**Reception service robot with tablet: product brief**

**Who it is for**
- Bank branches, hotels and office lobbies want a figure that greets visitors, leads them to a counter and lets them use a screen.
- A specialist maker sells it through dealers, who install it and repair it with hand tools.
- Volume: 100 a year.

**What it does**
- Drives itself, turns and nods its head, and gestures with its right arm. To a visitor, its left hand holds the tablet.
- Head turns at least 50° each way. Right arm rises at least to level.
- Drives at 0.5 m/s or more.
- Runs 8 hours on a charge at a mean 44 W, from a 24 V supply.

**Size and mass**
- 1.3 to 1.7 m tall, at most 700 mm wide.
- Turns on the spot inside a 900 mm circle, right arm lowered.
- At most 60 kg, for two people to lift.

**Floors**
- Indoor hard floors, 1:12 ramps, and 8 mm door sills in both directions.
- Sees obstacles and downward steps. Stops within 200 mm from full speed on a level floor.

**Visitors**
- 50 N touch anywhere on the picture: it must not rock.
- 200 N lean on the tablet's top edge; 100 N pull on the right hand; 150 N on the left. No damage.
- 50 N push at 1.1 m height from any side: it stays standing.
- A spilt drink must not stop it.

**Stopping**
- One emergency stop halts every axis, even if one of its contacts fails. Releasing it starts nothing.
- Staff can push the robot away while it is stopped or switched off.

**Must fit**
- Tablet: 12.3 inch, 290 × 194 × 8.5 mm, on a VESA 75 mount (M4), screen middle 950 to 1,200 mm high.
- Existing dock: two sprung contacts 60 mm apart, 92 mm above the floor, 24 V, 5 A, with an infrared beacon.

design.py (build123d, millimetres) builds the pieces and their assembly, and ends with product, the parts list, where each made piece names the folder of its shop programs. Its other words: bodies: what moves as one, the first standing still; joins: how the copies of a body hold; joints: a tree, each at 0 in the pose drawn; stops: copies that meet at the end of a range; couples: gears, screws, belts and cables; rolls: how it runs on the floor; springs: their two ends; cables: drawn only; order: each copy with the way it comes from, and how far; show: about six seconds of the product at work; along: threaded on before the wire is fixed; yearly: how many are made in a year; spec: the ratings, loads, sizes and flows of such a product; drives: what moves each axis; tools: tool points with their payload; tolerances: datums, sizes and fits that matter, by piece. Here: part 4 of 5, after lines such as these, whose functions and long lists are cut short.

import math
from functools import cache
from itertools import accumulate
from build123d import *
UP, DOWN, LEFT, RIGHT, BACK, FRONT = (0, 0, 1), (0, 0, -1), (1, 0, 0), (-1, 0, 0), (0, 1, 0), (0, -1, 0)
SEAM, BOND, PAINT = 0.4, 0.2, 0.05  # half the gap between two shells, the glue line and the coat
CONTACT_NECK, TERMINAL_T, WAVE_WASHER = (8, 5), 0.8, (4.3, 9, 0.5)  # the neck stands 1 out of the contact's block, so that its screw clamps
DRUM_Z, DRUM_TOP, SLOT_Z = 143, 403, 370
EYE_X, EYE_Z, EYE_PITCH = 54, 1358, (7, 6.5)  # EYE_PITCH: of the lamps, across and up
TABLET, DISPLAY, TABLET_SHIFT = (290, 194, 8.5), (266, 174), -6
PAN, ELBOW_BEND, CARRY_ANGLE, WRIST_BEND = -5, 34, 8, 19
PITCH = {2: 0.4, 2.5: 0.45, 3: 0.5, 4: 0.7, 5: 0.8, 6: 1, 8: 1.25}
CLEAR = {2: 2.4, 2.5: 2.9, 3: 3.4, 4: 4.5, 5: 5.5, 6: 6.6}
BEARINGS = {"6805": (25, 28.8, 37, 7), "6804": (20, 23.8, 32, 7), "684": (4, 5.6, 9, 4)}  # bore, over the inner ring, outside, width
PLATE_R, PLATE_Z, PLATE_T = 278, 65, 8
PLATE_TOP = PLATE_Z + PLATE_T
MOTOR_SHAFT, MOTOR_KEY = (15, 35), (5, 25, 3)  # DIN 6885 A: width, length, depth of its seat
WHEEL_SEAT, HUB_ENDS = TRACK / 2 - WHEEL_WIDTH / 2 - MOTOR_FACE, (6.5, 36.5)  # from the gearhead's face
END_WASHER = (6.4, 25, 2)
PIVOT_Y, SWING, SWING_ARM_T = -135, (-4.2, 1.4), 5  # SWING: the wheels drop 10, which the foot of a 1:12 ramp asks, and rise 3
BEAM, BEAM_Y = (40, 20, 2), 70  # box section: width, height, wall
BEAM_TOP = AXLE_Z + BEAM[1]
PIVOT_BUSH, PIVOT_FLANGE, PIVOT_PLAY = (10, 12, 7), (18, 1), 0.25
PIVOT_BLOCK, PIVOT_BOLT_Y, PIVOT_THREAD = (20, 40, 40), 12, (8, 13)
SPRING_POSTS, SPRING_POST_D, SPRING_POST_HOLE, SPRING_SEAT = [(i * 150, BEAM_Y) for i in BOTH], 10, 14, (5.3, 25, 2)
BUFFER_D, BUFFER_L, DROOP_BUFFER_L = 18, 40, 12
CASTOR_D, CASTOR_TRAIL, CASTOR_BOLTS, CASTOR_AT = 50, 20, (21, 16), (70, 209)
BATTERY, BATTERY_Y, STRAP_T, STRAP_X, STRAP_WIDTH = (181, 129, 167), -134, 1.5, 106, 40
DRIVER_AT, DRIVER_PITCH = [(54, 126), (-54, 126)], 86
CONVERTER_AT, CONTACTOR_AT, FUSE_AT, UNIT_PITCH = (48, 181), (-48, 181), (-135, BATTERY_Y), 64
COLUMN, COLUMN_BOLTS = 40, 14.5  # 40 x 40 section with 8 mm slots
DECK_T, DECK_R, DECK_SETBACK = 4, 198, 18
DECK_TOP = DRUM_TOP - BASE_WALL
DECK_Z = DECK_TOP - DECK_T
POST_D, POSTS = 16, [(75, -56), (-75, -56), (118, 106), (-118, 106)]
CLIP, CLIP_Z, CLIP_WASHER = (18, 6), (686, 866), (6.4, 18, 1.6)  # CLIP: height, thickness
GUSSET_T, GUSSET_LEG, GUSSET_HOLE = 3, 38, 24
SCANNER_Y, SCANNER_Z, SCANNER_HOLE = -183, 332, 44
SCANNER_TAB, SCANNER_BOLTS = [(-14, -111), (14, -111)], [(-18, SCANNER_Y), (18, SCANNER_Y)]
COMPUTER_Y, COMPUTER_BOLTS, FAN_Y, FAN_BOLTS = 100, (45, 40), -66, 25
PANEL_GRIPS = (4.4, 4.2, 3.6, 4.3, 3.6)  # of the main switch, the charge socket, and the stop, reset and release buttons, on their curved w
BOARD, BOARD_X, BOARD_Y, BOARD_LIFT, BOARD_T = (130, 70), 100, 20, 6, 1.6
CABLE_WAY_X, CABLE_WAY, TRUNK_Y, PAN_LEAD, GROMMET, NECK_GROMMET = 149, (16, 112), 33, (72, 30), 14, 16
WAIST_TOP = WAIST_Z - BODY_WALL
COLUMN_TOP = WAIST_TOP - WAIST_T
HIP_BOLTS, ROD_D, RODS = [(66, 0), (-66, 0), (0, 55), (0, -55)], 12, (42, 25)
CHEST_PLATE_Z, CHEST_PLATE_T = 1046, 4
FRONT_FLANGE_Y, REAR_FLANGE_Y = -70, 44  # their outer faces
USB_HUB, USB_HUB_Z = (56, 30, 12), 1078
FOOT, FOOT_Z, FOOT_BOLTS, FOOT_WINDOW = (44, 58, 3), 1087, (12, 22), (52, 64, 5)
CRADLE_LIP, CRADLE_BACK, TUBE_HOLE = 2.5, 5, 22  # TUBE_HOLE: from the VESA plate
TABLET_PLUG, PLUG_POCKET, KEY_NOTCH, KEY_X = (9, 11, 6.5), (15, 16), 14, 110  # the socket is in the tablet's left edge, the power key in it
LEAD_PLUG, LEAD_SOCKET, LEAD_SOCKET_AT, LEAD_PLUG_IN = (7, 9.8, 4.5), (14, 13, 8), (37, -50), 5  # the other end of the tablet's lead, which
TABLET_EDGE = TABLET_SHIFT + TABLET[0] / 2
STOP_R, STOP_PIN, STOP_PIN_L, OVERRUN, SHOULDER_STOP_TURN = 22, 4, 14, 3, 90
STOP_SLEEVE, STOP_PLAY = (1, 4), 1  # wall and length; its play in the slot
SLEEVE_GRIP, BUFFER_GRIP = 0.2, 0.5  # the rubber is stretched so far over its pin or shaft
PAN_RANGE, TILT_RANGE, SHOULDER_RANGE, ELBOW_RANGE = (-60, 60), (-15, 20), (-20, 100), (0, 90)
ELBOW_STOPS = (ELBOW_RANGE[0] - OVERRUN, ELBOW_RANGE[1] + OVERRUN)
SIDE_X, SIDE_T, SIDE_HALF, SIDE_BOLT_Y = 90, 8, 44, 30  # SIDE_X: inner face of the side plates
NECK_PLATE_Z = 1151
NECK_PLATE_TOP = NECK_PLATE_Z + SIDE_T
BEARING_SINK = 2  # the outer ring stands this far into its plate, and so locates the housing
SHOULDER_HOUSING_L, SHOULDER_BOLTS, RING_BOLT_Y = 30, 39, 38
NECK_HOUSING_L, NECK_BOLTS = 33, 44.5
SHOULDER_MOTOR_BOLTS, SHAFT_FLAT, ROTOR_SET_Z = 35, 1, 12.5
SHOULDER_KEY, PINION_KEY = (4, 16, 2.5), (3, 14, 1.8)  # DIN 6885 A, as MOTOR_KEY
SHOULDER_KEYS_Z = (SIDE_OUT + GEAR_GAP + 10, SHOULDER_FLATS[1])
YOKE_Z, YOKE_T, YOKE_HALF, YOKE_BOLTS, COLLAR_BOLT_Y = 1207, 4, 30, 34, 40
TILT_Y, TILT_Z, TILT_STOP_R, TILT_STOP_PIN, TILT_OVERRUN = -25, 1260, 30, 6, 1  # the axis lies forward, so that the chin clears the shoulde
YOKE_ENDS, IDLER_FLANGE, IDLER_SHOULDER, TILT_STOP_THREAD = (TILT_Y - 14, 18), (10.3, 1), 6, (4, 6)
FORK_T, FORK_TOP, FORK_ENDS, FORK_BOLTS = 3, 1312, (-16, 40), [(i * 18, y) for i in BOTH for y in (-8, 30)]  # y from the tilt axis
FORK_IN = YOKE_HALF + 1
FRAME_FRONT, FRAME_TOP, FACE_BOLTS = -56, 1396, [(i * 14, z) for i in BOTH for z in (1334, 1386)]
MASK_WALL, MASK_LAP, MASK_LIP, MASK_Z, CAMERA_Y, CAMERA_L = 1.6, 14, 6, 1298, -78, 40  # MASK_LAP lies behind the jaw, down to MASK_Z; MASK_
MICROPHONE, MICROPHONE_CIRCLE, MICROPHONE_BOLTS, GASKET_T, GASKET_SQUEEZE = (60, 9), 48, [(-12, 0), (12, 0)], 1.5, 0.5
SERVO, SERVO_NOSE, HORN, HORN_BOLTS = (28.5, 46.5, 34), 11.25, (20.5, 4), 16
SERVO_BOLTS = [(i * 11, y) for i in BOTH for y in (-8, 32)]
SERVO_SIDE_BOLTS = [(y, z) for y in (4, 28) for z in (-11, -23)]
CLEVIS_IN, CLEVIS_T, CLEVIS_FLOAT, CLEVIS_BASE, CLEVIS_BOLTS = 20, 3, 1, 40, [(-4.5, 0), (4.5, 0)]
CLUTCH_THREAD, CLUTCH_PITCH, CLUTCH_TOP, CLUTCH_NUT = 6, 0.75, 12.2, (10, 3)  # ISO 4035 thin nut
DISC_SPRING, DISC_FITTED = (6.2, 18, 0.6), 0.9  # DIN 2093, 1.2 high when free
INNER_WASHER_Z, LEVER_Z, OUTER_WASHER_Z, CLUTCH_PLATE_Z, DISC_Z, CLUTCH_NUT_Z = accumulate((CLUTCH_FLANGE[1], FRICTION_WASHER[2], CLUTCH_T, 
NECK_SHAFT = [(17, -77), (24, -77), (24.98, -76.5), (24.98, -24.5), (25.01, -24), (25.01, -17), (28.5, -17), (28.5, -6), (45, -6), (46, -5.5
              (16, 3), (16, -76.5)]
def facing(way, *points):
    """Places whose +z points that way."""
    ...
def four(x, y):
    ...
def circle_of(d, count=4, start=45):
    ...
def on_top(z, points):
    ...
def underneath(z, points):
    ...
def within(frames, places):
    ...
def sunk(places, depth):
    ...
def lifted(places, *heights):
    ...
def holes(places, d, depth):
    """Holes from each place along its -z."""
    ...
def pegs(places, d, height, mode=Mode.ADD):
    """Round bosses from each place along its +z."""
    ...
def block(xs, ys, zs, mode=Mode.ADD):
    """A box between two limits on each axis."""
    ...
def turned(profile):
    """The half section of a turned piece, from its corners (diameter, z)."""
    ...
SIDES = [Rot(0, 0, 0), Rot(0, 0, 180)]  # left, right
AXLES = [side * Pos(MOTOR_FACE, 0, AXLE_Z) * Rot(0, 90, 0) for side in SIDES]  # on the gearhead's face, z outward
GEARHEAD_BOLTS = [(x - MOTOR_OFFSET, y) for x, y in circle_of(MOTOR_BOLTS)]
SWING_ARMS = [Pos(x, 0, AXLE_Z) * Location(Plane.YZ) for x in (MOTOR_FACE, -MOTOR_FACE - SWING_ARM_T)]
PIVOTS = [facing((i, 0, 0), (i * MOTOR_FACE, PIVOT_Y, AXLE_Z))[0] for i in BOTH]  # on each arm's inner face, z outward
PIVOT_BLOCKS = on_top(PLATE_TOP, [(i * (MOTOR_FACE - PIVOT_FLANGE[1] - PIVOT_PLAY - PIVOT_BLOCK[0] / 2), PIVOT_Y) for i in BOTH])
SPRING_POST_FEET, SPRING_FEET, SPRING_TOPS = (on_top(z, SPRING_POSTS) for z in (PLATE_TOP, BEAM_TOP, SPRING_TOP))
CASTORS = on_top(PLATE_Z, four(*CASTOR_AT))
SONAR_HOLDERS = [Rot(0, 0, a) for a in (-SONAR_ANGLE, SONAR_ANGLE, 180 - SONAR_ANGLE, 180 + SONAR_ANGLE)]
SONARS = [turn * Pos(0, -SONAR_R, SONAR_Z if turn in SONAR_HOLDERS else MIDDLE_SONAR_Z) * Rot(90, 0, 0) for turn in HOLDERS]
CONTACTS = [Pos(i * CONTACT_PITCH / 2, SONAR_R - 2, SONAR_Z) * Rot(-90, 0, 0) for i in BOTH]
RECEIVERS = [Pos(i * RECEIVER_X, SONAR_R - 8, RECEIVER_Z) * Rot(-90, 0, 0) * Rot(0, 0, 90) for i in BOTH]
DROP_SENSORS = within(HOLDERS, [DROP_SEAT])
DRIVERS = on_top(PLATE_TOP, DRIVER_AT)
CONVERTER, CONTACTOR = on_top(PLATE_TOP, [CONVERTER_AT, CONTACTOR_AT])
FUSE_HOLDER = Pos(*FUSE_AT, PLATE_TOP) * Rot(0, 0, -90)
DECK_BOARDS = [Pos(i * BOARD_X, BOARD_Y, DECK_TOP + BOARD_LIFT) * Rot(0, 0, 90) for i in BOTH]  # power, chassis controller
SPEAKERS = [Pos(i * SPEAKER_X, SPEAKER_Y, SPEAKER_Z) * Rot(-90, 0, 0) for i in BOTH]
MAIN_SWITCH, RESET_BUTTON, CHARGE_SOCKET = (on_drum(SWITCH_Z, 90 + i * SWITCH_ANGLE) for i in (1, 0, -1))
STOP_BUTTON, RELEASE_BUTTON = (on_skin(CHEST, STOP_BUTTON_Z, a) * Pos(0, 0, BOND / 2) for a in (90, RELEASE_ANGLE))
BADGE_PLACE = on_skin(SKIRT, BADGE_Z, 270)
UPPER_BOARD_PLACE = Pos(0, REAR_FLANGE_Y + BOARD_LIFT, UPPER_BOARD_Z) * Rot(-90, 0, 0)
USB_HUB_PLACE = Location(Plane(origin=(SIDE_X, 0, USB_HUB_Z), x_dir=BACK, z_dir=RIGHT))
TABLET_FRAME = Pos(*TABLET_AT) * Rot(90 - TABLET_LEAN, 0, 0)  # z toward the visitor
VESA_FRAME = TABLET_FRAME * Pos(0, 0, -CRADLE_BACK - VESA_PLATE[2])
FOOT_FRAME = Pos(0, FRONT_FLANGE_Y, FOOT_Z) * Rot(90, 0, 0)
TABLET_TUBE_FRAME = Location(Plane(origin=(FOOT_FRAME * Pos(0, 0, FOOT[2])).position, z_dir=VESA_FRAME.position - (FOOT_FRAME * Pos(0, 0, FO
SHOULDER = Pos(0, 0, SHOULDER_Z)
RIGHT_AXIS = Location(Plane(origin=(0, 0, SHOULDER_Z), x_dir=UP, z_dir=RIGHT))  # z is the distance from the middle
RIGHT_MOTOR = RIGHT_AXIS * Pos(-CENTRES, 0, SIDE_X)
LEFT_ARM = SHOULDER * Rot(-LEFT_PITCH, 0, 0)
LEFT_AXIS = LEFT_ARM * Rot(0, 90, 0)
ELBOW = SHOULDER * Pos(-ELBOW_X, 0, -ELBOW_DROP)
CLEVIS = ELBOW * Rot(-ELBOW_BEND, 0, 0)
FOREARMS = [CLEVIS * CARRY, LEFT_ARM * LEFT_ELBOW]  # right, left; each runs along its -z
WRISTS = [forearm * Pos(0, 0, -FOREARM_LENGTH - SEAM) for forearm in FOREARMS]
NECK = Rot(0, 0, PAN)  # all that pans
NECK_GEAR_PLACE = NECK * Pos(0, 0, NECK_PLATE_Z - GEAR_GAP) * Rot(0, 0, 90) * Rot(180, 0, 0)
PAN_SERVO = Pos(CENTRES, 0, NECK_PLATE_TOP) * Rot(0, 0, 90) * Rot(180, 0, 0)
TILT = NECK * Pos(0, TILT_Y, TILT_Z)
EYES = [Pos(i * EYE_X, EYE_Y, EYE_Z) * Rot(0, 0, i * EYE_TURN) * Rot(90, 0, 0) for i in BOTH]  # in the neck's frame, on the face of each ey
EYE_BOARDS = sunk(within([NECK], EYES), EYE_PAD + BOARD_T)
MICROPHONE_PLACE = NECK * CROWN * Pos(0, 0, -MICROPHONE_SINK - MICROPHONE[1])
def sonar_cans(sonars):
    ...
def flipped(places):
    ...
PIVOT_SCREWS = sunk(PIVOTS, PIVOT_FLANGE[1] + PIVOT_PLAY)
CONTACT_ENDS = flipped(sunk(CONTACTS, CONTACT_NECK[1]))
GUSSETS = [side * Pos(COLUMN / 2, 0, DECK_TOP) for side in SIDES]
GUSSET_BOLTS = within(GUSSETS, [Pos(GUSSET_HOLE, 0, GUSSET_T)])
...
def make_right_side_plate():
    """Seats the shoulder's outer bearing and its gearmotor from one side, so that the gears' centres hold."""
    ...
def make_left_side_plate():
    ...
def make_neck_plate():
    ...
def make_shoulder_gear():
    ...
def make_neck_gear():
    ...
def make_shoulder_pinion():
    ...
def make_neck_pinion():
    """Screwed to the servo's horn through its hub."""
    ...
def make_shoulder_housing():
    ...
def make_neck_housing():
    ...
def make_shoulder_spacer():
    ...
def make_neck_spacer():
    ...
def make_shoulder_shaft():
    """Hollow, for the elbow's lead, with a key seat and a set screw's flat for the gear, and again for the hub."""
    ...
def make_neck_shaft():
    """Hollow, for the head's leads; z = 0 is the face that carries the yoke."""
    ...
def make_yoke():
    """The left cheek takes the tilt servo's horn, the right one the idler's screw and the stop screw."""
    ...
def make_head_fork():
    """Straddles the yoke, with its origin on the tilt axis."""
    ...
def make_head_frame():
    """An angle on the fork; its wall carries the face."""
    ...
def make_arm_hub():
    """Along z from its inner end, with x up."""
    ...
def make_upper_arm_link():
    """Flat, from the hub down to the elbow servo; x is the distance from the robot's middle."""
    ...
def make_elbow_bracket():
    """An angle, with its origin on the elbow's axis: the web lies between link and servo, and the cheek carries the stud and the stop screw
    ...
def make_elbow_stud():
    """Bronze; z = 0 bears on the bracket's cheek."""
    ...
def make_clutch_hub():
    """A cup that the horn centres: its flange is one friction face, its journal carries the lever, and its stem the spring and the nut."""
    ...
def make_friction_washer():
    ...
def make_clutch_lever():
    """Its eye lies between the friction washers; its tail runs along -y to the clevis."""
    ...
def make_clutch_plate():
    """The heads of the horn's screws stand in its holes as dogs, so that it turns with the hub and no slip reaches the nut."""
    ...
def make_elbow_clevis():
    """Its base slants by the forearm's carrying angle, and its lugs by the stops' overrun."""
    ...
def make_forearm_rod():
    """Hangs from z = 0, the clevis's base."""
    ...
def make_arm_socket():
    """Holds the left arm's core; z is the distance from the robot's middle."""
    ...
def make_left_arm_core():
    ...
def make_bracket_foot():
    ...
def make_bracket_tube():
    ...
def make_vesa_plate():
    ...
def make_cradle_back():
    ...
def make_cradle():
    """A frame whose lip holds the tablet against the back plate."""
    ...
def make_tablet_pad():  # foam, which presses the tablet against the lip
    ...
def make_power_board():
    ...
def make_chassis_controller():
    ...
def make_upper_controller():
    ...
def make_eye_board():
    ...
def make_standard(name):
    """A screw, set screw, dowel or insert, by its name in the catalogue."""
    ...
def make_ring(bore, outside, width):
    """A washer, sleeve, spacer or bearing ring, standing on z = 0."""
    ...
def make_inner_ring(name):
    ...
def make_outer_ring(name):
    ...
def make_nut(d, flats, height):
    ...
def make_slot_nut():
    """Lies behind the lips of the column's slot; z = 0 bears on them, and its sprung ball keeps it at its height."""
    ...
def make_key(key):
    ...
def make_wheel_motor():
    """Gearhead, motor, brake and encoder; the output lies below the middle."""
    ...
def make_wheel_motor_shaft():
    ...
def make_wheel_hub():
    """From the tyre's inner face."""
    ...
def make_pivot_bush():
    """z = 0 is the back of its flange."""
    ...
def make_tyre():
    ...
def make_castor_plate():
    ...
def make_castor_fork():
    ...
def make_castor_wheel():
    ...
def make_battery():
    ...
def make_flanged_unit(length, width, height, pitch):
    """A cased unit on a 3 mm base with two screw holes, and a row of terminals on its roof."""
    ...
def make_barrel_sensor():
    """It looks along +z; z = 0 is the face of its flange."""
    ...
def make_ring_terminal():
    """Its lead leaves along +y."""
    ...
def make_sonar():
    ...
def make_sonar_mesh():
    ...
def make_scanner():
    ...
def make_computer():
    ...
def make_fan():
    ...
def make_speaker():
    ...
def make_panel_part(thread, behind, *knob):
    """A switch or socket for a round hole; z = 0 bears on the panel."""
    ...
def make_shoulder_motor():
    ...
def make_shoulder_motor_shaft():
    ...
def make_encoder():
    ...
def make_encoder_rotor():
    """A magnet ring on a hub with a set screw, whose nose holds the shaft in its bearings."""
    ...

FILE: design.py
@cache
def make_servo():
    """Its horn turns about +z; the case runs along +y."""
    with BuildPart() as p:
        extrude(rounded(*SERVO[:2], 2, (0, SERVO[1] / 2 - SERVO_NOSE)), SERVO[2], dir=DOWN)
        holes([Pos()], 8.1, 8)
        holes(on_top(0, SERVO_BOLTS), 2.7, SERVO[2])
        holes(underneath(-SERVO[2], SERVO_BOLTS), 4.8, 2)
        holes(facing(RIGHT, *((-SERVO[0] / 2, y, z) for y, z in SERVO_SIDE_BOLTS)), 2.5, 5)
    return p.part


@cache
def make_servo_horn():
    with BuildPart() as p:
        pegs([Pos(0, 0, 0.1)], HORN[0], HORN[1] - 0.1)
        chamfer(p.edges().sort_by(Axis.Z)[-1], 0.2)
        pegs([Pos(0, 0, -7.9)], 8, 8)
        holes(on_top(HORN[1], circle_of(HORN_BOLTS)), 2, HORN[1])
    return p.part


def make_disc_spring():
    """At its fitted height, with its rim on z = 0."""
    bore, outside, t = DISC_SPRING
    with BuildPart() as p:
        revolve(turned([(outside, 0), (outside, t), (bore, DISC_FITTED), (bore, DISC_FITTED - t)]), Axis.Z)
    return p.part


def make_idler_outer_ring():
    """Flanged; z = 0 is its plain end."""
    with BuildPart() as p:
        add(make_outer_ring("684"))
        add(Pos(0, 0, BEARINGS["684"][3] - IDLER_FLANGE[1]) * make_ring(BEARINGS["684"][2], *IDLER_FLANGE))
    return p.part


@cache
def make_shoulder_screw(d, length, thread, head):
    """thread, head: diameter and length; z = 0 is the shoulder's end."""
    top = length + head[1]
    with BuildPart() as p:
        revolve(turned([(0, -thread[1]), (thread[0], -thread[1]), (thread[0], 0), (d - 0.02, 0), (d - 0.02, length), (head[0], length), (head[0], top), (0, top)]), Axis.Z)
        with BuildSketch(Plane.XY.offset(top)):
            RegularPolygon(d / 4, 6, major_radius=False)
        extrude(amount=1 - head[1], mode=Mode.SUBTRACT)
    return p.part


def make_camera():
    with BuildPart() as p:
        pegs([Pos()], 12, CAMERA_L)
        extrude(rounded(16, 24, 2), 8, dir=DOWN)
        holes([Pos(0, 0, CAMERA_L)], 5, 0.5)
    return p.part


def make_microphone_array():
    with BuildPart() as p:
        pegs([Pos()], *MICROPHONE)
        holes(on_top(MICROPHONE[1], circle_of(MICROPHONE_CIRCLE, 6, 0)), 3, 2)
        holes(on_top(MICROPHONE[1], MICROPHONE_BOLTS), CLEAR[3], MICROPHONE[1])
    return p.part


def make_tablet():
    with BuildPart() as p:
        extrude(rounded(*TABLET[:2], 6), TABLET[2])
        extrude(Pos(0, 0, TABLET[2] - 1) * rounded(DISPLAY[0] + 2.2, DISPLAY[1] + 2.2, 1.6), 1, mode=Mode.SUBTRACT)
        extrude(Plane.YZ.offset(TABLET[0] / 2) * rounded(8.4, 2.6, 1.2, (0, TABLET[2] / 2)), 7, dir=RIGHT, mode=Mode.SUBTRACT)  # USB-C socket
        extrude(Plane.XZ.offset(-TABLET[1] / 2) * rounded(10, 2.4, 1, (KEY_X - TABLET_SHIFT, TABLET[2] / 2)), 0.4, dir=BACK)  # power key
    return p.part


def make_tablet_plug():
    """An angled USB-C plug, from the mouth of its socket; its lead leaves toward -z."""
    length, width, height = TABLET_PLUG
    with BuildPart() as p:
        block((0, length), (-width / 2, width / 2), (-height / 2, height / 2))
        extrude(Plane.YZ * rounded(8.3, 2.5, 1.2), 6.5, dir=RIGHT)
        pegs([Pos(length - 3.5, 0, -height / 2 - 4)], 6, 4)
    return p.part


def make_lead_plug():
    """From its nose; the lead leaves toward -x."""
    length, width, height = LEAD_PLUG
    with BuildPart() as p:
        block((-length, 0), (-width / 2, width / 2), (-height / 2, height / 2))
    return p.part


def make_lead_socket():
    """About its middle; it opens toward -x."""
    with BuildPart() as p:
        Box(*LEAD_SOCKET)
        block((-LEAD_SOCKET[0] / 2, LEAD_PLUG_IN - LEAD_SOCKET[0] / 2), *((-size / 2, size / 2) for size in LEAD_PLUG[1:]), Mode.SUBTRACT)
    return p.part


def make_tablet_screen():
    with BuildPart() as p:
        extrude(rounded(*DISPLAY, 0.5), 1)
    return p.part


@cache
def make_grommet(d):
    """Its flange stands on z = 0."""
    with BuildPart() as p:
        revolve(turned([(d - 2, -8), (d, -8), (d, 0), (d + 4, 0), (d + 4, 1.5), (d - 2, 1.5)]), Axis.Z)
    return p.part


@cache
def make_stop_pin():
    with BuildPart() as p:
        pegs([Pos()], STOP_PIN, STOP_PIN_L)
        chamfer(p.edges().filter_by(GeomType.CIRCLE), 0.3)
    return p.part


def make_stop_sleeve(pin):
    return make_ring(pin - SLEEVE_GRIP, pin + 2 * STOP_SLEEVE[0], STOP_SLEEVE[1])


def fasteners(name):
    standard, places = FASTENERS[name]
    return [place * make_standard(standard) for place in places]


SHOULDER_BEARINGS = lifted([SHOULDER_HOUSING_PLACE], -BEARING_SINK, SHOULDER_HOUSING_L - 9)
NECK_BEARINGS = lifted([Pos(0, 0, NECK_PLATE_TOP)], -BEARING_SINK, NECK_HOUSING_L - 9)
TILT_BEARING = TILT_IDLER * Pos(0, 0, FORK_IN - YOKE_HALF)
TABLET_PLUG_PLACE = TABLET_FRAME * Pos(TABLET_EDGE, 0, 1 + TABLET[2] / 2)
LEAD_SOCKET_PLACE = Pos(*LEAD_SOCKET_AT, CHEST_PLATE_Z - BOND / 2 - LEAD_SOCKET[2] / 2)
LEAD_PLUG_PLACE = LEAD_SOCKET_PLACE * Pos(LEAD_PLUG_IN - LEAD_SOCKET[0] / 2, 0)
SLOT_NUTS = within(GUSSETS, [Location(Plane(origin=(-4, 0, GUSSET_HOLE), x_dir=BACK, z_dir=LEFT))])
SLOT_NUTS += within(CLIPS, [Location(Plane(origin=(COLUMN / 2 - 4, 0, 0), x_dir=BACK, z_dir=LEFT))])
LOCK_NUTS = flipped(sunk(GUSSET_BOLTS, GUSSET_T + DECK_T))
FORK_NUTS = flipped(sunk(FORK_SCREWS, 2 * FORK_T))
GROMMETS = [*facing(BACK, (0, FRONT_FLANGE_Y + CHEST_PLATE_T, FOOT_Z)), Pos(*PAN_LEAD, NECK_PLATE_TOP), NECK * facing(BACK, (0, FRAME_FRONT + FORK_T, EYE_Z))[0]]
NECK_GROMMETS = [*underneath(YOKE_Z + NECK_SHAFT[0][1], [(0, 0)]), NECK * Pos(0, TILT_Y, FORK_TOP + FORK_T)]
CAMERA = NECK * Pos(0, CAMERA_Y, EYE_Z) * Rot(90, 0, 0)

if __name__ == "__main__":
    assembly = Compound(children=[
        Pos(0, 0, PLATE_Z) * make_chassis_plate(),  # Chassis plate-1
        *[place * make_swing_arm() for place in SWING_ARMS],  # Swing arm
        Pos(0, BEAM_Y, BEAM_TOP - BEAM[1] / 2) * make_axle_beam(),  # Axle beam-1
        *[place * make_wheel_motor() for place in AXLES],  # Wheel motor
        *[place * make_wheel_motor_shaft() for place in AXLES],  # Wheel motor shaft
        *[place * make_wheel_hub() for place in lifted(AXLES, WHEEL_SEAT)],  # Wheel hub
        *[place * make_tyre() for place in lifted(AXLES, WHEEL_SEAT)],  # Tyre
        *[place * make_ring(*END_WASHER) for place in lifted(AXLES, HUB_ENDS[1])],  # End washer
        *[place * make_pivot_bush() for place in PIVOTS],  # Pivot bush
        *[place * make_pivot_block() for place in PIVOT_BLOCKS],  # Pivot block
        *[place * make_shoulder_screw(PIVOT_BUSH[0], 10, PIVOT_THREAD, (16, 7)) for place in PIVOT_SCREWS],  # Pivot screw, thread lock
        *[place * make_spring_post() for place in SPRING_POST_FEET],  # Spring post
        *[place * make_ring(SPRING_POST_D - BUFFER_GRIP, BUFFER_D, BUFFER_L) for place in sunk(SPRING_TOPS, BUFFER_L)],  # Buffer
        *[place * make_ring(SPRING_POST_D - BUFFER_GRIP, BUFFER_D, DROOP_BUFFER_L) for place in SPRING_POST_FEET],  # Droop buffer
        *[place * make_wheel_spring() for place in SPRING_FEET],  # Wheel spring
        *[place * make_ring(*SPRING_SEAT) for place in SPRING_TOPS],  # Spring seat
        *[place * make_castor_plate() for place in CASTORS],  # Castor plate
        *[place * make_castor_fork() for place in CASTORS],  # Castor fork
        *[place * Pos(0, CASTOR_TRAIL, CASTOR_D / 2 - PLATE_Z) * Rot(0, 90, 0) * make_castor_wheel() for place in CASTORS],  # Castor wheel
        *[place * make_nut(6, 10, 7) for place in LOCK_NUTS],  # Lock nut
        Pos(0, BATTERY_Y, PLATE_TOP) * make_battery_tray(),  # Battery tray-1
        Pos(0, BATTERY_Y, PLATE_TOP + STRAP_T) * make_battery(),  # Battery-1
        Pos(0, BATTERY_Y, PLATE_TOP + STRAP_T + BATTERY[2]) * make_battery_pad(),  # Battery pad-1
        Pos(0, BATTERY_Y, PLATE_TOP + STRAP_T) * make_battery_strap(),  # Battery strap-1
        *[place * make_flanged_unit(74, 60, 28, DRIVER_PITCH) for place in DRIVERS],  # Wheel driver
        CONVERTER * make_flanged_unit(52, 42, 22, UNIT_PITCH),  # Converter-1
        CONTACTOR * make_flanged_unit(50, 38, 42, UNIT_PITCH),  # Contactor-1
        FUSE_HOLDER * make_flanged_unit(50, 22, 20, UNIT_PITCH),  # Fuse holder-1
        *[place * make_barrel_sensor() for place in DROP_SENSORS],  # Drop sensor
        *[place * make_barrel_sensor() for place in RECEIVERS],  # Dock receiver
        make_band_front(),  # Band front-1
        make_band_back(),  # Band back-1
        *[side * make_band_block() for side in SIDES],  # Band block
        *[place * make_sonar_holder() for place in SONAR_HOLDERS],  # Sonar holder
        make_middle_sonar_holder(),  # Middle sonar holder-1
        *[place * make_sonar() for place in SONARS],  # Sonar
        *[place * make_sonar_mesh() for place in sunk(sonar_cans(SONARS), 9.5)],  # Sonar mesh
        SIDES[1] * make_contact_block(),  # Contact block-1
        *[place * make_dock_contact() for place in CONTACTS],  # Dock contact
        *[place * make_ring_terminal() for place in CONTACT_ENDS],  # Ring terminal
        *[place * make_ring(*WAVE_WASHER) for place in lifted(CONTACT_ENDS, TERMINAL_T)],  # Contact washer
        Pos(0, 0, PLATE_TOP) * make_column(),  # Column-1
        *[place * make_post() for place in on_top(PLATE_TOP, POSTS)],  # Post
        Pos(0, 0, DECK_Z) * make_deck(),  # Deck-1
        *[place * make_gusset() for place in GUSSETS],  # Gusset
        *[place * make_slot_nut() for place in SLOT_NUTS],  # Slot nut
        *[place * make_cable_clip() for place in CLIPS],  # Cable clip
        *[place * make_ring(*CLIP_WASHER) for place in CLIP_SEATS],  # Clip washer
        make_scanner_bracket(),  # Scanner bracket-1
        Pos(0, SCANNER_Y, SCANNER_Z) * make_scanner(),  # Laser scanner-1
        Pos(0, COMPUTER_Y, DECK_TOP) * make_computer(),  # Computer-1
        Pos(0, FAN_Y, DECK_Z - 20) * make_fan(),  # Fan-1
        DECK_BOARDS[0] * make_power_board(),  # Power board-1
        DECK_BOARDS[1] * make_chassis_controller(),  # Chassis controller-1
        UPPER_BOARD_PLACE * make_upper_controller(),  # Upper controller-1
        *[place * make_ring(3.2, 6, BOARD_LIFT) for place in sunk(BOARD_SCREWS, BOARD_LIFT + BOARD_T)],  # Board spacer
        make_drum_front(),  # Drum front-1
        make_drum_back(),  # Drum back-1
        *[side * make_drum_block() for side in SIDES],  # Drum block

        MAIN_SWITCH * make_panel_part(20, 30, (24, 0), (24, 2), (16, 3), (16, 5), (0, 5)),  # Main switch-1
        MAIN_SWITCH * Pos(0, 0, -PANEL_GRIPS[0] - 3) * make_nut(20, 24, 3),  # Main switch nut-1
        RESET_BUTTON * make_panel_part(16, 24, (19, 0), (19, 2), (12, 2), (12, 3), (0, 3)),  # Reset button-1
        RESET_BUTTON * Pos(0, 0, -PANEL_GRIPS[3] - 3) * make_nut(16, 19, 3),  # Reset button nut-1
        CHARGE_SOCKET * make_panel_part(12, 20, (16, 0), (16, 2), (9, 2), (9, -8), (0, -8)),  # Charge socket-1
        CHARGE_SOCKET * Pos(0, 0, -PANEL_GRIPS[1] - 3) * make_nut(12, 15, 3),  # Charge socket nut-1
        Pos(0, 0, DRUM_TOP) * make_skirt_floor(),  # Skirt floor-1
        make_skirt_front(),  # Skirt front-1
        make_skirt_back(),  # Skirt back-1
        *[side * make_skirt_foot() for side in SIDES],  # Skirt foot
        *[side * make_skirt_block() for side in SIDES],  # Skirt block
        *[side * make_waist_seal() for side in SIDES],  # Waist seal
        BADGE_PLACE * make_badge(),  # Badge-1
        make_hatch_frame(),  # Hatch frame-1
        make_hatch(),  # Hatch-1
        make_speaker_holder(),  # Speaker holder-1
        *[place * make_speaker() for place in SPEAKERS],  # Loudspeaker
        Pos(0, 0, COLUMN_TOP) * make_waist_plate(),  # Waist plate-1
        make_hip(),  # Hip-1
        *[place * make_chest_rod() for place in on_top(WAIST_TOP, four(*RODS))],  # Chest rod
        make_chest_plate(),  # Chest plate-1
        SIDE_PLATES[0] * make_right_side_plate(),  # Right side plate-1
        SIDE_PLATES[1] * make_left_side_plate(),  # Left side plate-1
        USB_HUB_PLACE * make_flanged_unit(*USB_HUB, UNIT_PITCH),  # USB hub-1
        Pos(0, 0, NECK_PLATE_Z) * make_neck_plate(),  # Neck plate-1
        make_chest_front(),  # Chest front-1
        make_chest_back(),  # Chest back-1
        make_chest_block(),  # Chest block-1
        *[side * make_chest_seam_block() for side in SIDES],  # Chest seam block
        make_lower_back_block(),  # Lower back block-1
        make_upper_back_block(),  # Upper back block-1
        make_vest_left(),  # Vest left-1
        make_vest_right(),  # Vest right-1
        STOP_BUTTON * make_panel_part(22, 32, (29, 0), (29, 6), (20, 6), (20, 12), (32, 13), (32, 18), (22, 21), (0, 22)),  # Stop button-1
        STOP_BUTTON * Pos(0, 0, -PANEL_GRIPS[2] - 4) * make_nut(22, 26, 4),  # Stop button nut-1
        RELEASE_BUTTON * make_panel_part(16, 24, (19, 0), (19, 2), (12, 2), (12, 3), (0, 3)),  # Release button-1
        RELEASE_BUTTON * Pos(0, 0, -PANEL_GRIPS[4] - 3) * make_nut(16, 19, 3),  # Release button nut-1
        *[place * make_shoulder_ring() for place in SHOULDER_RINGS],  # Shoulder ring
        SHOULDER_HOUSING_PLACE * make_shoulder_housing(),  # Shoulder housing-1
        *[place * make_outer_ring("6804") for place in SHOULDER_BEARINGS],  # Shoulder bearing outer ring
        *[place * make_inner_ring("6804") for place in SHOULDER_BEARINGS],  # Shoulder bearing inner ring
        SHOULDER_BEARINGS[0] * Pos(0, 0, 7) * make_shoulder_spacer(),  # Shoulder spacer-1
        RIGHT_AXIS * make_shoulder_shaft(),  # Shoulder shaft-1
        *[place * make_key(SHOULDER_KEY) for place in lifted([RIGHT_AXIS], *SHOULDER_KEYS_Z)],  # Shoulder key
        ENCODER * make_encoder(),  # Shoulder encoder-1
        ENCODER * make_encoder_rotor(),  # Shoulder encoder rotor-1
        SHOULDER_GEAR_PLACE * make_shoulder_gear(),  # Shoulder gear-1
        RIGHT_MOTOR * make_shoulder_motor(),  # Shoulder motor-1
        SHOULDER_ROTOR * make_shoulder_motor_shaft(),  # Shoulder motor shaft-1
        SHOULDER_PINION_PLACE * make_shoulder_pinion(),  # Shoulder pinion-1
        ARM_HUB_PLACE * make_arm_hub(),  # Arm hub-1
        LINK * make_upper_arm_link(),  # Upper arm link-1
        *[place * make_servo() for place in SERVOS],  # Servo
        *[place * make_servo_horn() for place in HORNS],  # Servo horn
        CLUTCH * make_clutch_hub(),  # Clutch hub-1
        *[place * make_friction_washer() for place in lifted([CLUTCH], INNER_WASHER_Z, OUTER_WASHER_Z)],  # Friction washer
        CLUTCH * Pos(0, 0, LEVER_Z) * make_clutch_lever(),  # Clutch lever-1
        CLUTCH * Pos(0, 0, CLUTCH_PLATE_Z) * make_clutch_plate(),  # Clutch plate-1
        CLUTCH * Pos(0, 0, DISC_Z) * make_disc_spring(),  # Disc spring-1
        CLUTCH * Pos(0, 0, CLUTCH_NUT_Z) * make_nut(CLUTCH_THREAD, *CLUTCH_NUT),  # Clutch nut, thread lock-1
        CLEVIS * make_elbow_clevis(),  # Elbow clevis-1
        ELBOW * make_elbow_bracket(),  # Elbow bracket-1
        ELBOW * STUD_SEAT * make_elbow_stud(),  # Elbow stud-1
        FOREARMS[0] * Pos(0, 0, -CLEVIS_BASE - CLEVIS_T) * make_forearm_rod(),  # Forearm rod-1
        SHOULDER * make_right_arm_front(),  # Right arm front-1
        SHOULDER * make_right_arm_back(),  # Right arm back-1
        LEFT_AXIS * make_arm_socket(),  # Arm socket-1
        LEFT_ARM * make_left_arm_core(),  # Left arm core-1
        LEFT_ARM * make_left_arm_front(),  # Left arm front-1
        LEFT_ARM * make_left_arm_back(),  # Left arm back-1
        *[place * make_forearm_front() for place in FOREARMS],  # Forearm front
        *[place * make_forearm_back() for place in FOREARMS],  # Forearm back
        WRISTS[0] * make_right_hand(),  # Right hand-1
        WRISTS[1] * make_left_hand(),  # Left hand-1
        Pos(0, 0, NECK_PLATE_TOP) * make_neck_housing(),  # Neck housing-1
        *[place * make_outer_ring("6805") for place in NECK_BEARINGS],  # Neck bearing outer ring
        *[place * make_inner_ring("6805") for place in NECK_BEARINGS],  # Neck bearing inner ring
        NECK_BEARINGS[0] * Pos(0, 0, 7) * make_neck_spacer(),  # Neck spacer-1
        NECK * Pos(0, 0, YOKE_Z) * make_neck_shaft(),  # Neck shaft-1
        NECK_GEAR_PLACE * make_neck_gear(),  # Neck gear-1
        NECK_PINION_PLACE * make_neck_pinion(),  # Neck pinion-1
        *[place * make_stop_pin() for place in STOP_PINS],  # Stop pin
        *[place * make_stop_sleeve(STOP_PIN) for place in lifted(STOP_PINS, STOP_PIN_L - STOP_SLEEVE[1] - 0.3)],  # Stop sleeve
        TILT_STOP * make_shoulder_screw(TILT_STOP_PIN, IDLER_SHOULDER, TILT_STOP_THREAD, (10, 4.5)),  # Tilt stop screw, thread lock-1
        TILT_STOP * Pos(0, 0, 0.5) * make_stop_sleeve(TILT_STOP_PIN),  # Tilt stop sleeve-1
        NECK * make_yoke(),  # Yoke-1
        NECK * make_collar(),  # Collar-1
        TILT_BEARING * make_idler_outer_ring(),  # Tilt bearing outer ring-1
        TILT_BEARING * make_inner_ring("684"),  # Tilt bearing inner ring-1
        TILT_IDLER * make_shoulder_screw(4, IDLER_SHOULDER, (3, 4), (7, 3)),  # Idler screw, thread lock-1
        TILT * make_head_fork(),  # Head fork-1
        NECK * make_head_frame(),  # Head frame-1
        *[place * make_nut(4, 7, 5) for place in FORK_NUTS],  # Fork nut
        MICROPHONE_PLACE * make_microphone_array(),  # Microphone array-1
        MICROPHONE_PLACE * Pos(0, 0, MICROPHONE[1]) * make_microphone_gasket(),  # Microphone gasket-1
        NECK * make_face_mask(),  # Face mask-1
        *[place * make_eye_board() for place in EYE_BOARDS],  # Eye board
        CAMERA * make_camera(),  # Camera-1
        *[NECK * eye * make_eye_ring() for eye in EYES],  # Eye ring
        NECK * make_visor(),  # Visor-1
        NECK * make_jaw(),  # Jaw-1
        NECK * make_cap(),  # Cap-1
        NECK * make_ear_block_left(),  # Ear block left-1
        NECK * make_ear_block_right(),  # Ear block right-1
        NECK * make_ear_left(),  # Ear left-1
        NECK * make_ear_right(),  # Ear right-1
        FOOT_FRAME * make_bracket_foot(),  # Bracket foot-1
        TABLET_TUBE_FRAME * make_bracket_tube(),  # Bracket tube-1
        VESA_FRAME * make_vesa_plate(),  # VESA plate-1
        TABLET_FRAME * Pos(0, 0, -CRADLE_BACK) * make_cradle_back(),  # Cradle back-1
        TABLET_FRAME * Pos(TABLET_SHIFT, 0, 0) * make_tablet_pad(),  # Tablet pad-1
        TABLET_FRAME * Pos(TABLET_SHIFT, 0, 1) * make_tablet(),  # Tablet-1
        TABLET_FRAME * Pos(TABLET_SHIFT, 0, TABLET[2]) * make_tablet_screen(),  # Tablet screen-1
        TABLET_PLUG_PLACE * make_tablet_plug(),  # Tablet plug-1
        LEAD_PLUG_PLACE * make_lead_plug(),  # Lead plug-1
        LEAD_SOCKET_PLACE * make_lead_socket(),  # Lead socket-1
        TABLET_FRAME * make_cradle(),  # Cradle-1
        *[place * make_grommet(GROMMET) for place in GROMMETS],  # Grommet
        *[place * make_grommet(NECK_GROMMET) for place in NECK_GROMMETS],  # Neck grommet
        *fasteners("Gearhead screw, thread lock"),  # Gearhead screw, thread lock
        *fasteners("Wheel screw, thread lock"),  # Wheel screw, thread lock
        *fasteners("Pivot block screw, thread lock"),  # Pivot block screw, thread lock
        *fasteners("Spring post screw, thread lock"),  # Spring post screw, thread lock
        *fasteners("Castor screw, thread lock"),  # Castor screw, thread lock
        *fasteners("Strap screw"),  # Strap screw
        *fasteners("Unit screw, thread lock"),  # Unit screw, thread lock
        *fasteners("Sensor screw"),  # Sensor screw
        *fasteners("Sonar screw"),  # Sonar screw
        *fasteners("Contact screw"),  # Contact screw
        *fasteners("Holder screw"),  # Holder screw
        *fasteners("Column screw"),  # Column screw
        *fasteners("Post screw"),  # Post screw
        *fasteners("Gusset bolt"),  # Gusset bolt
        *fasteners("Gusset screw"),  # Gusset screw
        *fasteners("Clip screw"),  # Clip screw
        *fasteners("Scanner bracket screw"),  # Scanner bracket screw
        *fasteners("Scanner screw"),  # Scanner screw
        *fasteners("Computer screw"),  # Computer screw
        *fasteners("Fan screw"),  # Fan screw
        *fasteners("Board screw"),  # Board screw
        *fasteners("Drum screw"),  # Drum screw
        *fasteners("Skirt foot screw"),  # Skirt foot screw
        *fasteners("Seam insert"),  # Seam insert
        *fasteners("Seam screw"),  # Seam screw
        *fasteners("Hatch insert"),  # Hatch insert
        *fasteners("Hatch screw"),  # Hatch screw
        *fasteners("Speaker screw"),  # Speaker screw
        *fasteners("Hip screw"),  # Hip screw
        *fasteners("Rod screw"),  # Rod screw
        *fasteners("Side plate screw"),  # Side plate screw
        *fasteners("USB hub screw"),  # USB hub screw
        *fasteners("Neck plate screw"),  # Neck plate screw
        *fasteners("Shoulder housing screw"),  # Shoulder housing screw
        *fasteners("Shoulder motor screw, thread lock"),  # Shoulder motor screw, thread lock
        *fasteners("Encoder screw"),  # Encoder screw
        *fasteners("Rotor set screw, thread lock"),  # Rotor set screw, thread lock
        *fasteners("Neck housing screw"),  # Neck housing screw
        *fasteners("Set screw, thread lock"),  # Set screw, thread lock
        *fasteners("Servo screw"),  # Servo screw
        *fasteners("Pinion screw, thread lock"),  # Pinion screw, thread lock
        *fasteners("Tilt horn screw, thread lock"),  # Tilt horn screw, thread lock
        *fasteners("Elbow horn screw, thread lock"),  # Elbow horn screw, thread lock
        *fasteners("Lever screw, thread lock"),  # Lever screw, thread lock
        *fasteners("Elbow stop screw, thread lock"),  # Elbow stop screw, thread lock
        *fasteners("Stud screw, thread lock"),  # Stud screw, thread lock
        *fasteners("Elbow bracket screw, thread lock"),  # Elbow bracket screw, thread lock
        *fasteners("Yoke screw, thread lock"),  # Yoke screw, thread lock
        *fasteners("Collar screw"),  # Collar screw
        *fasteners("Fork screw"),  # Fork screw
        *fasteners("Microphone screw"),  # Microphone screw
        *fasteners("Face insert"),  # Face insert
        *fasteners("Face screw"),  # Face screw
        *fasteners("Eye insert"),  # Eye insert
        *fasteners("Eye screw"),  # Eye screw
        *fasteners("Ear insert"),  # Ear insert
        *fasteners("Ear screw"),  # Ear screw
        *fasteners("Chest screw"),  # Chest screw
        *fasteners("Ring screw"),  # Ring screw
        *fasteners("Hub screw, thread lock"),  # Hub screw, thread lock
        *fasteners("Elbow servo screw, thread lock"),  # Elbow servo screw, thread lock
        *fasteners("Clevis screw, thread lock"),  # Clevis screw, thread lock
        *fasteners("Socket screw"),  # Socket screw
        *fasteners("Core pin"),  # Core pin
        *fasteners("Arm insert"),  # Arm insert
        *fasteners("Right cover screw"),  # Right cover screw
        *fasteners("Cover screw"),  # Cover screw
        *fasteners("Foot screw"),  # Foot screw
        *fasteners("VESA screw"),  # VESA screw
        *fasteners("Cradle screw"),  # Cradle screw
    ])


# ================================================================ product
def xyz(place):
    return [round(v, 3) for v in place.position]


def way(place, local=UP):
    """A direction of a place's own frame, in the product's."""
    return [round(v, 5) for v in (place * Pos(*local)).position - place.position]


def each(name, *numbers):
    """The names of a piece's copies; of a fastener all, if no numbers are given."""
    return [f"{name}-{n}" for n in numbers or range(1, len(FASTENERS[name][1]) + 1)]


def one(*names):
    return [f"{name}-1" for name in names]


def made(material, finish, *names):
    return {name: {"folder": name.lower().replace(" ", "_"), "material": material, "finish": finish} for name in names}


def bought(name, material, finish, grams, threads=None):
    return {"bought": name, "material": material, "finish": finish, "grams": grams, **({"threads": threads} if threads else {})}


def threads(places, d, depth, pitch=None, male=False):
    return [{"male": male, "d": d, "pitch": pitch or PITCH[d], "from": xyz(place), "to": xyz(place * Pos(0, 0, -depth))} for place in places]


def panel_pair(name, sold_as, finish, grams, d, nut_height):
    """A panel part, and the nut that comes with it."""
    return {name: bought(sold_as, "PC", finish, grams, threads([Pos()], d, 13, 1, male=True)),
            f"{name} nut": bought(f"panel nut M{d}x1", "brass C360", "nickel", d / 6, threads([Pos(0, 0, nut_height)], d, nut_height, 1))}


GLOSS, SATIN, WHITE, YELLOW, BLACK_PLASTIC, POWDER = "#0a0a0c paint", "#222224 paint", "#e8e4dc paint", "#e2a010 paint", "#1c1c1e plastic", "#303236 paint"
WHEEL_MOTOR = "brushless gear motor 24 V 60 W 3.8 A 3000 rpm, 50:1, 80 mm square, with encoder, Hall sensors and spring-applied brake 0.1 N m 24 V 4 W on a lead of its own"
SHOULDER_MOTOR = "planetary gear motor 42 mm 24 V 30 W 1.7 A 4000 rpm, 92:1, with suppression capacitors"
BUS_SERVO = "bus servo 24 V 0.7 A RS-485, 353:1 metal gears, 3.3 N m stall, multi-turn, with absolute magnetic encoder"
IDLER_BEARING = "flanged ball bearing F684ZZ 4 x 9 x 4"
SHOULDER_ENCODER = "absolute magnetic ring encoder 5 V, for a 20 mm shaft"
CASTOR, DRIVE_WHEEL = "swivel castor 50 mm, polyurethane, 40 kg", "drive wheel 200 x 45, non-slip rubber on aluminium, 15 mm keyed bore"
LEAD_CONNECTOR = "in-line connector, 4 poles at 2 mm pitch, 2 A, latching"
SONAR_MODULE, TABLET_PC = "ultrasonic range module 5 V 15 mA, 2 m, one signal pin", "tablet computer 12.3 inch touch screen 12 V 8 W"

PIECES = {
    **made("ABS", GLOSS, "Band front", "Band back", "Drum front", "Drum back", "Skirt front", "Skirt back", "Cap", "Cradle"),
    **made("PC", "#0a0a0c clear", "Visor"),
    **made("ABS", SATIN, "Hip", "Chest front", "Chest back"),
    **made("ABS", YELLOW, "Vest left", "Vest right"),
    **made("ABS", WHITE, "Jaw"),
    **made("ABS", BLACK_PLASTIC, "Skirt floor"),
    **made("PA12", SATIN, "Shoulder ring", "Right arm front", "Right arm back", "Left arm front", "Left arm back", "Forearm front", "Forearm back"),
    **made("PA12", WHITE, "Collar", "Right hand", "Left hand", "Ear left", "Ear right"),
    **made("PA12", GLOSS, "Hatch"),
    **made("PA12", "#0a0a0c plastic", "Face mask"),
    **made("acrylic", "#ff7a20 plastic", "Eye ring"),
    **made("PA12", BLACK_PLASTIC, "Sonar holder", "Middle sonar holder", "Contact block", "Band block", "Drum block", "Skirt foot", "Skirt block", "Hatch frame", "Speaker holder",
           "Chest block", "Chest seam block", "Lower back block", "Upper back block", "Ear block left", "Ear block right", "Cable clip"),
    **made("mild steel S235", POWDER, "Chassis plate", "Swing arm", "Axle beam", "Battery tray", "Battery strap", "Gusset", "Scanner bracket",
           "Bracket foot", "Bracket tube", "VESA plate"),
    **made("structural steel S355", POWDER, "Chest plate", "Left arm core"),
    **made("structural steel S355", "zinc steel", "Elbow clevis", "Elbow bracket"),
    **made("mild steel S235", "zinc steel", "Pivot block"),
    **made("phosphor bronze", "bronze", "Elbow stud", "Clutch hub"),
    **made("stainless steel 304", "steel", "Clutch lever", "Clutch plate"),
    **made("phenolic laminate", "brown plastic", "Friction washer"),
    **made("aluminium 5052-H32", "aluminium", "Deck", "Waist plate", "Yoke", "Head fork", "Head frame"),
    **made("aluminium 5052-H32", POWDER, "Cradle back"),
    **made("aluminium 7075-T6", "aluminium", "Upper arm link"),
    **made("aluminium 6061-T6", "aluminium", "Post", "Spring post", "Chest rod", "Right side plate", "Left side plate", "Neck plate", "Shoulder housing", "Neck housing",
           "Shoulder spacer", "Neck spacer", "Neck shaft", "Neck gear", "Arm hub", "Forearm rod", "Arm socket"),
    **made("aluminium 6063-T6", "aluminium", "Column"),
    **made("steel C45", "steel", "Shoulder shaft", "Shoulder gear", "Shoulder pinion"),
    **made("acetal (POM)", "white plastic", "Neck pinion"),
    **made("brass C360", "nickel", "Dock contact"),
    **made("brass C360", "gold", "Badge"),
    **made("spring steel", "steel", "Wheel spring"),
    **made("foam", "black plastic", "Tablet pad", "Battery pad", "Microphone gasket"),
    **made("FR4", "green plastic", "Power board", "Chassis controller", "Upper controller", "Eye board"),
    **{name: {"bought": standard} for name, (standard, _) in FASTENERS.items()},
    **{f"{name} bearing {ring} ring": {"bought": f"BEARING {size}"} for ring in ("outer", "inner") for name, size in (("Neck", "6805"), ("Shoulder", "6804"))},
    "Tilt bearing outer ring": bought(IDLER_BEARING, "bearing steel 100Cr6", "steel", 0.8),
    "Tilt bearing inner ring": bought(IDLER_BEARING, "bearing steel 100Cr6", "steel", 0.3),
    "Idler screw, thread lock": bought("shoulder screw 4 x 6, M3", "stainless steel 303", "steel", 1.6, threads([Pos()], 3, 4, male=True)),
    "Tilt stop screw, thread lock": bought("shoulder screw 6 x 6, M4", "stainless steel 303", "steel", 4.5, threads([Pos()], *TILT_STOP_THREAD, male=True)),
    "Pivot screw, thread lock": bought("shoulder screw ISO 7379 10 x 10, M8, hardened and ground", "alloy steel 42CrMo4", "blackened steel", 21, threads([Pos()], *PIVOT_THREAD, male=True)),
    "Contact washer": {"bought": "DIN137 M4"},
    "Lock nut": {"bought": "ISO7040 M6"},
    "Fork nut": {"bought": "ISO10511 M4"},
    "Stop pin": bought("hardened dowel ISO 8734 4 m6 x 14", "bearing steel 100Cr6", "steel", 1.4),
    "Shoulder key": bought("parallel key DIN 6885 A 4x4x16", "steel C45", "steel", 2),
    "Wheel motor": bought(WHEEL_MOTOR, "aluminium A380", "#55585c paint", 2200, threads(on_top(0, GEARHEAD_BOLTS), 6, 12)),
    "Wheel motor shaft": bought(WHEEL_MOTOR, "steel C45", "steel", 100, threads([Pos(0, 0, MOTOR_SHAFT[1])], 6, 16)),
    "Wheel hub": bought(DRIVE_WHEEL, "aluminium A380", "aluminium", 620),
    "Tyre": bought(DRIVE_WHEEL, "rubber", "black rubber", 560),
    "End washer": bought("washer 6.4 x 25 x 2", "mild steel S235", "zinc steel", 7),
    "Pivot bush": bought("flanged dry-running polymer bush 10 x 12 x 7", "PA6-GF30", "grey plastic", 0.6),
    "Spring seat": bought("washer 5.3 x 25 x 2", "mild steel S235", "zinc steel", 7),
    "Buffer": bought("rubber sleeve 9.5 x 18 x 40, 90 Shore A", "rubber NBR", "black rubber", 9),
    "Droop buffer": bought("rubber sleeve 9.5 x 18 x 12, 90 Shore A", "rubber NBR", "black rubber", 2.7),
    "Waist seal": bought("self-adhesive hollow seal strip of closed-cell EPDM foam, 5 x 8, 430 long", "foam", "black rubber", 5),
    "Ring terminal": bought("crimp ring terminal M4 for 1.5 mm2, tinned", "copper", "tin", 0.9),
    "Clip washer": bought("large washer ISO 7093 6.4 x 18 x 1.6", "mild steel S235", "zinc steel", 3),
    "Castor plate": bought(CASTOR, "mild steel S235", "zinc steel", 70),
    "Castor fork": bought(CASTOR, "mild steel S235", "zinc steel", 65),
    "Castor wheel": bought(CASTOR, "TPU", "grey plastic", 45),
    "Battery": bought("lithium battery pack 24 V 25 Ah, with protection board and thermistor, 30 A out and 5 A in by one port", "ABS", "#1d4f9c plastic", 4800),
    "Wheel driver": bought("brushless motor driver 24 V 10 A, with speed loop, its own logic supply and a 24 V enable input that blocks its bridge", "aluminium 6063-T6", "blackened steel", 180),
    "Converter": bought("DC converter 24 V to 12 V 6 A", "aluminium A380", "aluminium", 110),
    "Contactor": bought("DC contactor 24 V coil 2 W, 40 A, with auxiliary contact", "PA6-GF30", "black plastic", 140),
    "Fuse holder": bought("blade fuse holder with 25 A fuse", "PA6", "black plastic", 30),
    "Drop sensor": bought("infrared drop sensor 5 V 20 mA, 40 to 300 mm, 10 mm barrel", "ABS", "black plastic", 3),
    "Dock receiver": bought("infrared beacon receiver 5 V 1 mA, 38 kHz, 10 mm barrel", "ABS", "black plastic", 3),
    "Sonar": bought(SONAR_MODULE, "aluminium 6061-T6", "aluminium", 8),
    "Sonar mesh": bought(SONAR_MODULE, "PA6", "black plastic", 0.3),
    "Slot nut": bought("slot nut M6 for 8 mm slot, with spring ball", "mild steel S235", "zinc steel", 10, threads([Pos(0, 0, 2.5)], 6, 8)),
    "Laser scanner": bought("laser scanner 12 V 3 W, 25 m", "PC", "black plastic", 130, threads(underneath(0, [(x, 0) for x, _ in SCANNER_BOLTS]), 3, 6)),
    "Computer": bought("embedded computer 12 V 12 W, quad-core 1.8 GHz, with audio amplifier", "aluminium 6063-T6", "blackened steel", 650, threads(underneath(0, four(*COMPUTER_BOLTS)), 4, 8)),
    "Fan": bought("fan 60 x 20 mm 12 V 1 W, with finger guards", "PBT-GF30", "black plastic", 45),
    "Board spacer": bought("nylon spacer 3.2 x 6 x 6", "PA6", "white plastic", 0.2),
    **panel_pair("Main switch", "main switch, latching, 20 mm, 24 V 10 A", "black plastic", 25, 20, 3),
    **panel_pair("Reset button", "push button 16 mm, momentary, 24 V 2 A", "black plastic", 12, 16, 3),
    **panel_pair("Release button", "brake release push button 16 mm, momentary, 2 NO contacts 24 V 2 A", "black plastic", 12, 16, 3),
    **panel_pair("Charge socket", "charge socket 12 mm 30 V 5 A", "black plastic", 10, 12, 3),
    **panel_pair("Stop button", "emergency stop button 22 mm, latching, 2 NC contacts 24 V 3 A", "#c0281e plastic", 45, 22, 4),
    "Loudspeaker": bought("loudspeaker 50 mm 4 ohm 3 W", "mild steel S235", "blackened steel", 55),
    "Shoulder motor": bought(SHOULDER_MOTOR, "mild steel S235", "steel", 620, threads(on_top(0, circle_of(SHOULDER_MOTOR_BOLTS)), 4, 8)),
    "Shoulder motor shaft": bought(SHOULDER_MOTOR, "steel C45", "steel", 15),
    "Shoulder encoder": bought(SHOULDER_ENCODER, "PA6-GF30", "black plastic", 18),
    "Shoulder encoder rotor": bought(SHOULDER_ENCODER, "aluminium 6061-T6", "aluminium", 14, threads(facing(BACK, (0, 14, ROTOR_SET_Z)), 3, 4)),
    "Servo": bought(BUS_SERVO, "aluminium 6061-T6", "black plastic", 76, threads(facing(RIGHT, *((-SERVO[0] / 2, y, z) for y, z in SERVO_SIDE_BOLTS)), 2.5, 5)),
    "Servo horn": bought(BUS_SERVO, "aluminium 6061-T6", "aluminium", 6, threads(on_top(HORN[1], circle_of(HORN_BOLTS)), 2, HORN[1] - 0.1)),
    "Disc spring": bought("disc spring DIN 2093 18 x 6.2 x 0.6, 1.2 mm free, 317 N at 0.9 mm", "spring steel", "blackened steel", 1.1),
    "Clutch nut, thread lock": {"bought": f"ISO4035 M{CLUTCH_THREAD}x{CLUTCH_PITCH}"},
    "Grommet": bought("cable grommet for a 14 mm hole", "rubber EPDM", "black rubber", 0.6),
    "Neck grommet": bought("cable grommet for a 16 mm hole", "rubber EPDM", "black rubber", 0.7),
    "Stop sleeve": bought("rubber sleeve 3.8 x 6 x 4", "rubber NBR", "black rubber", 0.1),
    "Tilt stop sleeve": bought("rubber sleeve 5.8 x 8 x 4", "rubber NBR", "black rubber", 0.1),
    "Microphone array": bought("USB microphone array 5 V 0.5 W, 6 elements", "ABS", "black plastic", 25),
    "USB hub": bought("USB hub 5 V 0.2 W, 3 ports, with flanges", "ABS", "black plastic", 30),
    "Camera": bought("USB camera 5 V 1 W, 1280 x 720, 12 mm barrel", "ABS", "black plastic", 15),
    "Tablet": bought(TABLET_PC, "aluminium 6061-T6", "#0a0a0c plastic", 680),
    "Tablet screen": bought(TABLET_PC, "glass", "#c4dff0 plastic", 110),
    "Tablet plug": bought("angled USB-C plug, moulded on the tablet's lead", "TPE", "black plastic", 3),
    "Lead plug": bought(LEAD_CONNECTOR, "PA6", "white plastic", 0.4),
    "Lead socket": bought(LEAD_CONNECTOR, "PA6", "white plastic", 1.2),
}


def fourth(n):
    return range(4 * n - 3, 4 * n + 1)


def wheel(n):
    return [f"{name}-{n}" for name in ("Wheel motor shaft", "Wheel hub", "Tyre", "End washer", "Wheel screw, thread lock")]


WHEELS = {"left": 1, "right": 2}
CORNERS = {"rear left": 1, "front left": 2, "rear right": 3, "front right": 4}
BODIES = {
    "frame": ["Chassis plate-1"],
    "axle": ["Axle beam-1", *(copy for name in ("Swing arm", "Pivot bush", "Wheel motor") for copy in each(name, 1, 2)), *each("Gearhead screw, thread lock")],
    **{f"{side} wheel": wheel(n) for side, n in WHEELS.items()},
    **{f"{corner} castor {part}": [f"Castor {part}-{n}"] for corner, n in CORNERS.items() for part in ("fork", "wheel")},
    "neck": [*one("Neck shaft", "Neck gear", "Yoke", "Collar", "Idler screw, thread lock", "Tilt bearing inner ring", "Tilt stop screw, thread lock", "Tilt stop sleeve", "Neck grommet"),
             *each("Neck bearing inner ring", 1, 2), "Set screw, thread lock-3", "Servo horn-2", *each("Yoke screw, thread lock"), *each("Collar screw"), *each("Tilt horn screw, thread lock")],
    "pan pinion": ["Neck pinion-1", "Servo horn-1", *each("Pinion screw, thread lock")],
    "head": [*one("Head fork", "Head frame", "Tilt bearing outer ring", "Microphone array", "Microphone gasket", "Face mask", "Camera", "Visor", "Jaw", "Cap",
                  "Ear block left", "Ear block right", "Ear left", "Ear right"), "Servo-2", "Grommet-3", "Neck grommet-2", *each("Servo screw", 5, 6, 7, 8), *each("Eye board", 1, 2), *each("Eye ring", 1, 2), *each("Fork nut", 1, 2, 3, 4),
             *(copy for name in ("Fork screw", "Microphone screw", "Face insert", "Face screw", "Eye insert", "Eye screw", "Ear insert", "Ear screw") for copy in each(name))],
    "upper arm": [*one("Shoulder shaft", "Shoulder gear", "Shoulder encoder rotor", "Rotor set screw, thread lock", "Arm hub", "Upper arm link", "Right arm front", "Right arm back"),
                  *one("Elbow bracket", "Elbow stud", "Stud screw, thread lock", "Elbow stop screw, thread lock"), *each("Elbow bracket screw, thread lock"),
                  *each("Shoulder bearing inner ring", 1, 2), *each("Shoulder key", 1, 2), *each("Set screw, thread lock", 1, 4), "Servo-3", *each("Hub screw, thread lock"), *each("Elbow servo screw, thread lock"), *each("Arm insert", 1, 2), *each("Right cover screw")],
    "shoulder rotor": ["Shoulder pinion-1", "Shoulder motor shaft-1", "Set screw, thread lock-2"],
    "elbow horn": ["Servo horn-3", *one("Clutch hub", "Clutch plate", "Disc spring", "Clutch nut, thread lock"), *each("Friction washer", 1, 2), *each("Elbow horn screw, thread lock")],
    "forearm": [*one("Clutch lever", "Elbow clevis", "Forearm rod", "Forearm front", "Forearm back", "Right hand"), *each("Lever screw, thread lock"), *each("Clevis screw, thread lock"),
                *each("Arm insert", 5, 6), *each("Cover screw", 3, 4)],
}


def joined(how, host, *copies):
    return [[copy, host, how] for copy in copies]


JOINS = [
    # Each shaft has one pressed ring, against its shoulder; the other slides on and is set with retaining compound.
    *joined("press", "Neck shaft-1", "Neck bearing inner ring-2"),
    *joined("glue", "Neck shaft-1", "Neck bearing inner ring-1"),

    *joined("press", "Shoulder shaft-1", "Shoulder bearing inner ring-1"),
    *joined("glue", "Shoulder shaft-1", "Shoulder bearing inner ring-2"),
    *joined("glue", "Head fork-1", "Tilt bearing outer ring-1"),
    # The core's pin is pushed in by hand with retaining compound, and lies captive between the arm's covers.
    *joined("glue", "Core pin-1", "Arm socket-1", "Left arm core-1"),
    *joined("press", "Neck plate-1", "Stop pin-1"),
    *joined("press", "Right side plate-1", "Stop pin-2"),
    *joined("weld", "Axle beam-1", *each("Swing arm", 1, 2)),
    *([f"Pivot bush-{n}", f"Swing arm-{n}", "press"] for n in WHEELS.values()),
    *(join for n in WHEELS.values() for join in joined("press", f"Spring post-{n}", f"Buffer-{n}", f"Droop buffer-{n}")),
    *([sleeve, pin, "press"] for sleeve, pin in zip([*each("Stop sleeve", 1, 2), "Tilt stop sleeve-1"], [*each("Stop pin", 1, 2), "Tilt stop screw, thread lock-1"])),
    *([grommet, host, "press"] for grommet, host in zip([*each("Grommet", 1, 2, 3), *each("Neck grommet", 1, 2)], one("Chest plate", "Neck plate", "Head frame", "Neck shaft", "Head frame"))),
    *joined("glue", "Band front-1", *each("Sonar holder", 1, 2), "Middle sonar holder-1", *each("Band block", 1, 2)),
    *joined("glue", "Band back-1", *each("Sonar holder", 3, 4), "Contact block-1"),
    *joined("glue", "Contact block-1", *each("Dock contact", 1, 2)),
    *joined("glue", "Drum front-1", *each("Drum block", 1, 2)),
    *joined("glue", "Skirt front-1", *each("Skirt foot", 1, 2), *each("Skirt block", 1, 2), "Badge-1", "Waist seal-1"),
    *joined("glue", "Skirt back-1", "Hatch frame-1", "Speaker holder-1", "Waist seal-2"),
    *joined("glue", "Chest plate-1", "Lead socket-1"),
    *joined("glue", "Chest front-1", *one("Chest block", "Vest left", "Vest right"), *each("Chest seam block", 1, 2)),
    *joined("glue", "Chest back-1", *one("Lower back block", "Upper back block")),
    *joined("glue", "Visor-1", *one("Face mask", "Ear block left", "Ear block right")),
    *joined("glue", "Jaw-1", *one("Face mask", "Ear block left", "Ear block right")),
    *joined("glue", "Face mask-1", *each("Eye ring", 1, 2), "Camera-1"),
    *joined("glue", "Cradle back-1", "Tablet pad-1"),
    *joined("glue", "Battery-1", "Battery pad-1"),
    *joined("weld", "Bracket tube-1", "Bracket foot-1", "VESA plate-1"),
    *([insert, host, "press"] for insert, host in zip(each("Seam insert"), (copy for name in ("Drum block", "Skirt foot", "Skirt block", "Chest seam block", "Band block") for copy in each(name, 1, 2)))),
    *joined("press", "Hatch frame-1", *each("Hatch insert")),
    *joined("press", "Face mask-1", *each("Face insert"), *each("Eye insert")),
    *joined("press", "Ear block left-1", *each("Ear insert", 1, 2)),
    *joined("press", "Ear block right-1", *each("Ear insert", 3, 4)),
    *(join for k, host in enumerate(("Right arm front-1", "Left arm front-1", "Forearm front-1", "Forearm front-2")) for join in joined("press", host, *each("Arm insert", 2 * k + 1, 2 * k + 2))),
]


def hinge(name, on, moves, place, axis, limits=None, drawn=0, **more):
    return {"name": name, "type": "hinge", "on": on, "moves": moves, "at": xyz(place), "axis": list(axis), **({"range": [v - drawn for v in limits]} if limits else {}), **more}


def castor_joints(corner, n):
    place, fork = CASTORS[n - 1], f"{corner} castor fork"
    return [hinge(f"{corner} castor swivel", "frame", fork, place * Pos(0, 0, -8), UP),
            hinge(f"{corner} castor wheel", fork, f"{corner} castor wheel", place * Pos(0, CASTOR_TRAIL, CASTOR_D / 2 - PLATE_Z), LEFT)]


# The driven joints' ranges are the controller's. Their stops lie further on: the pan's and the shoulder's about 4 degrees, the elbow's 3 and the tilt's 2.
JOINTS = [
    hinge("suspension", "frame", "axle", PIVOTS[0] * Pos(0, 0, SWING_ARM_T / 2), LEFT, SWING),
    *(hinge(f"{side} wheel", "axle", f"{side} wheel", AXLES[n - 1], LEFT) for side, n in WHEELS.items()),
    *(joint for corner, n in CORNERS.items() for joint in castor_joints(corner, n)),
    hinge("neck pan", "frame", "neck", Pos(0, 0, NECK_PLATE_TOP + 15), UP, PAN_RANGE, PAN),
    hinge("pan pinion", "frame", "pan pinion", PAN_SERVO, UP),
    hinge("head tilt", "neck", "head", TILT, way(TILT, LEFT), TILT_RANGE),
    hinge("right shoulder", "frame", "upper arm", RIGHT_AXIS * Pos(0, 0, SIDE_X - 13), RIGHT, SHOULDER_RANGE),
    hinge("shoulder rotor", "frame", "shoulder rotor", RIGHT_MOTOR, RIGHT),
    hinge("right elbow", "upper arm", "elbow horn", ELBOW, RIGHT, ELBOW_RANGE, ELBOW_BEND),
    # The clutch slips only under an overload, as far as the elbow's stops. After one, and at each start, the controller runs the elbow gently against its straight stop and takes its zero anew.
    hinge("elbow clutch", "elbow horn", "forearm", ELBOW, RIGHT, ELBOW_STOPS, ELBOW_BEND, holds_by=one("Friction washer", "Clutch lever")),
]
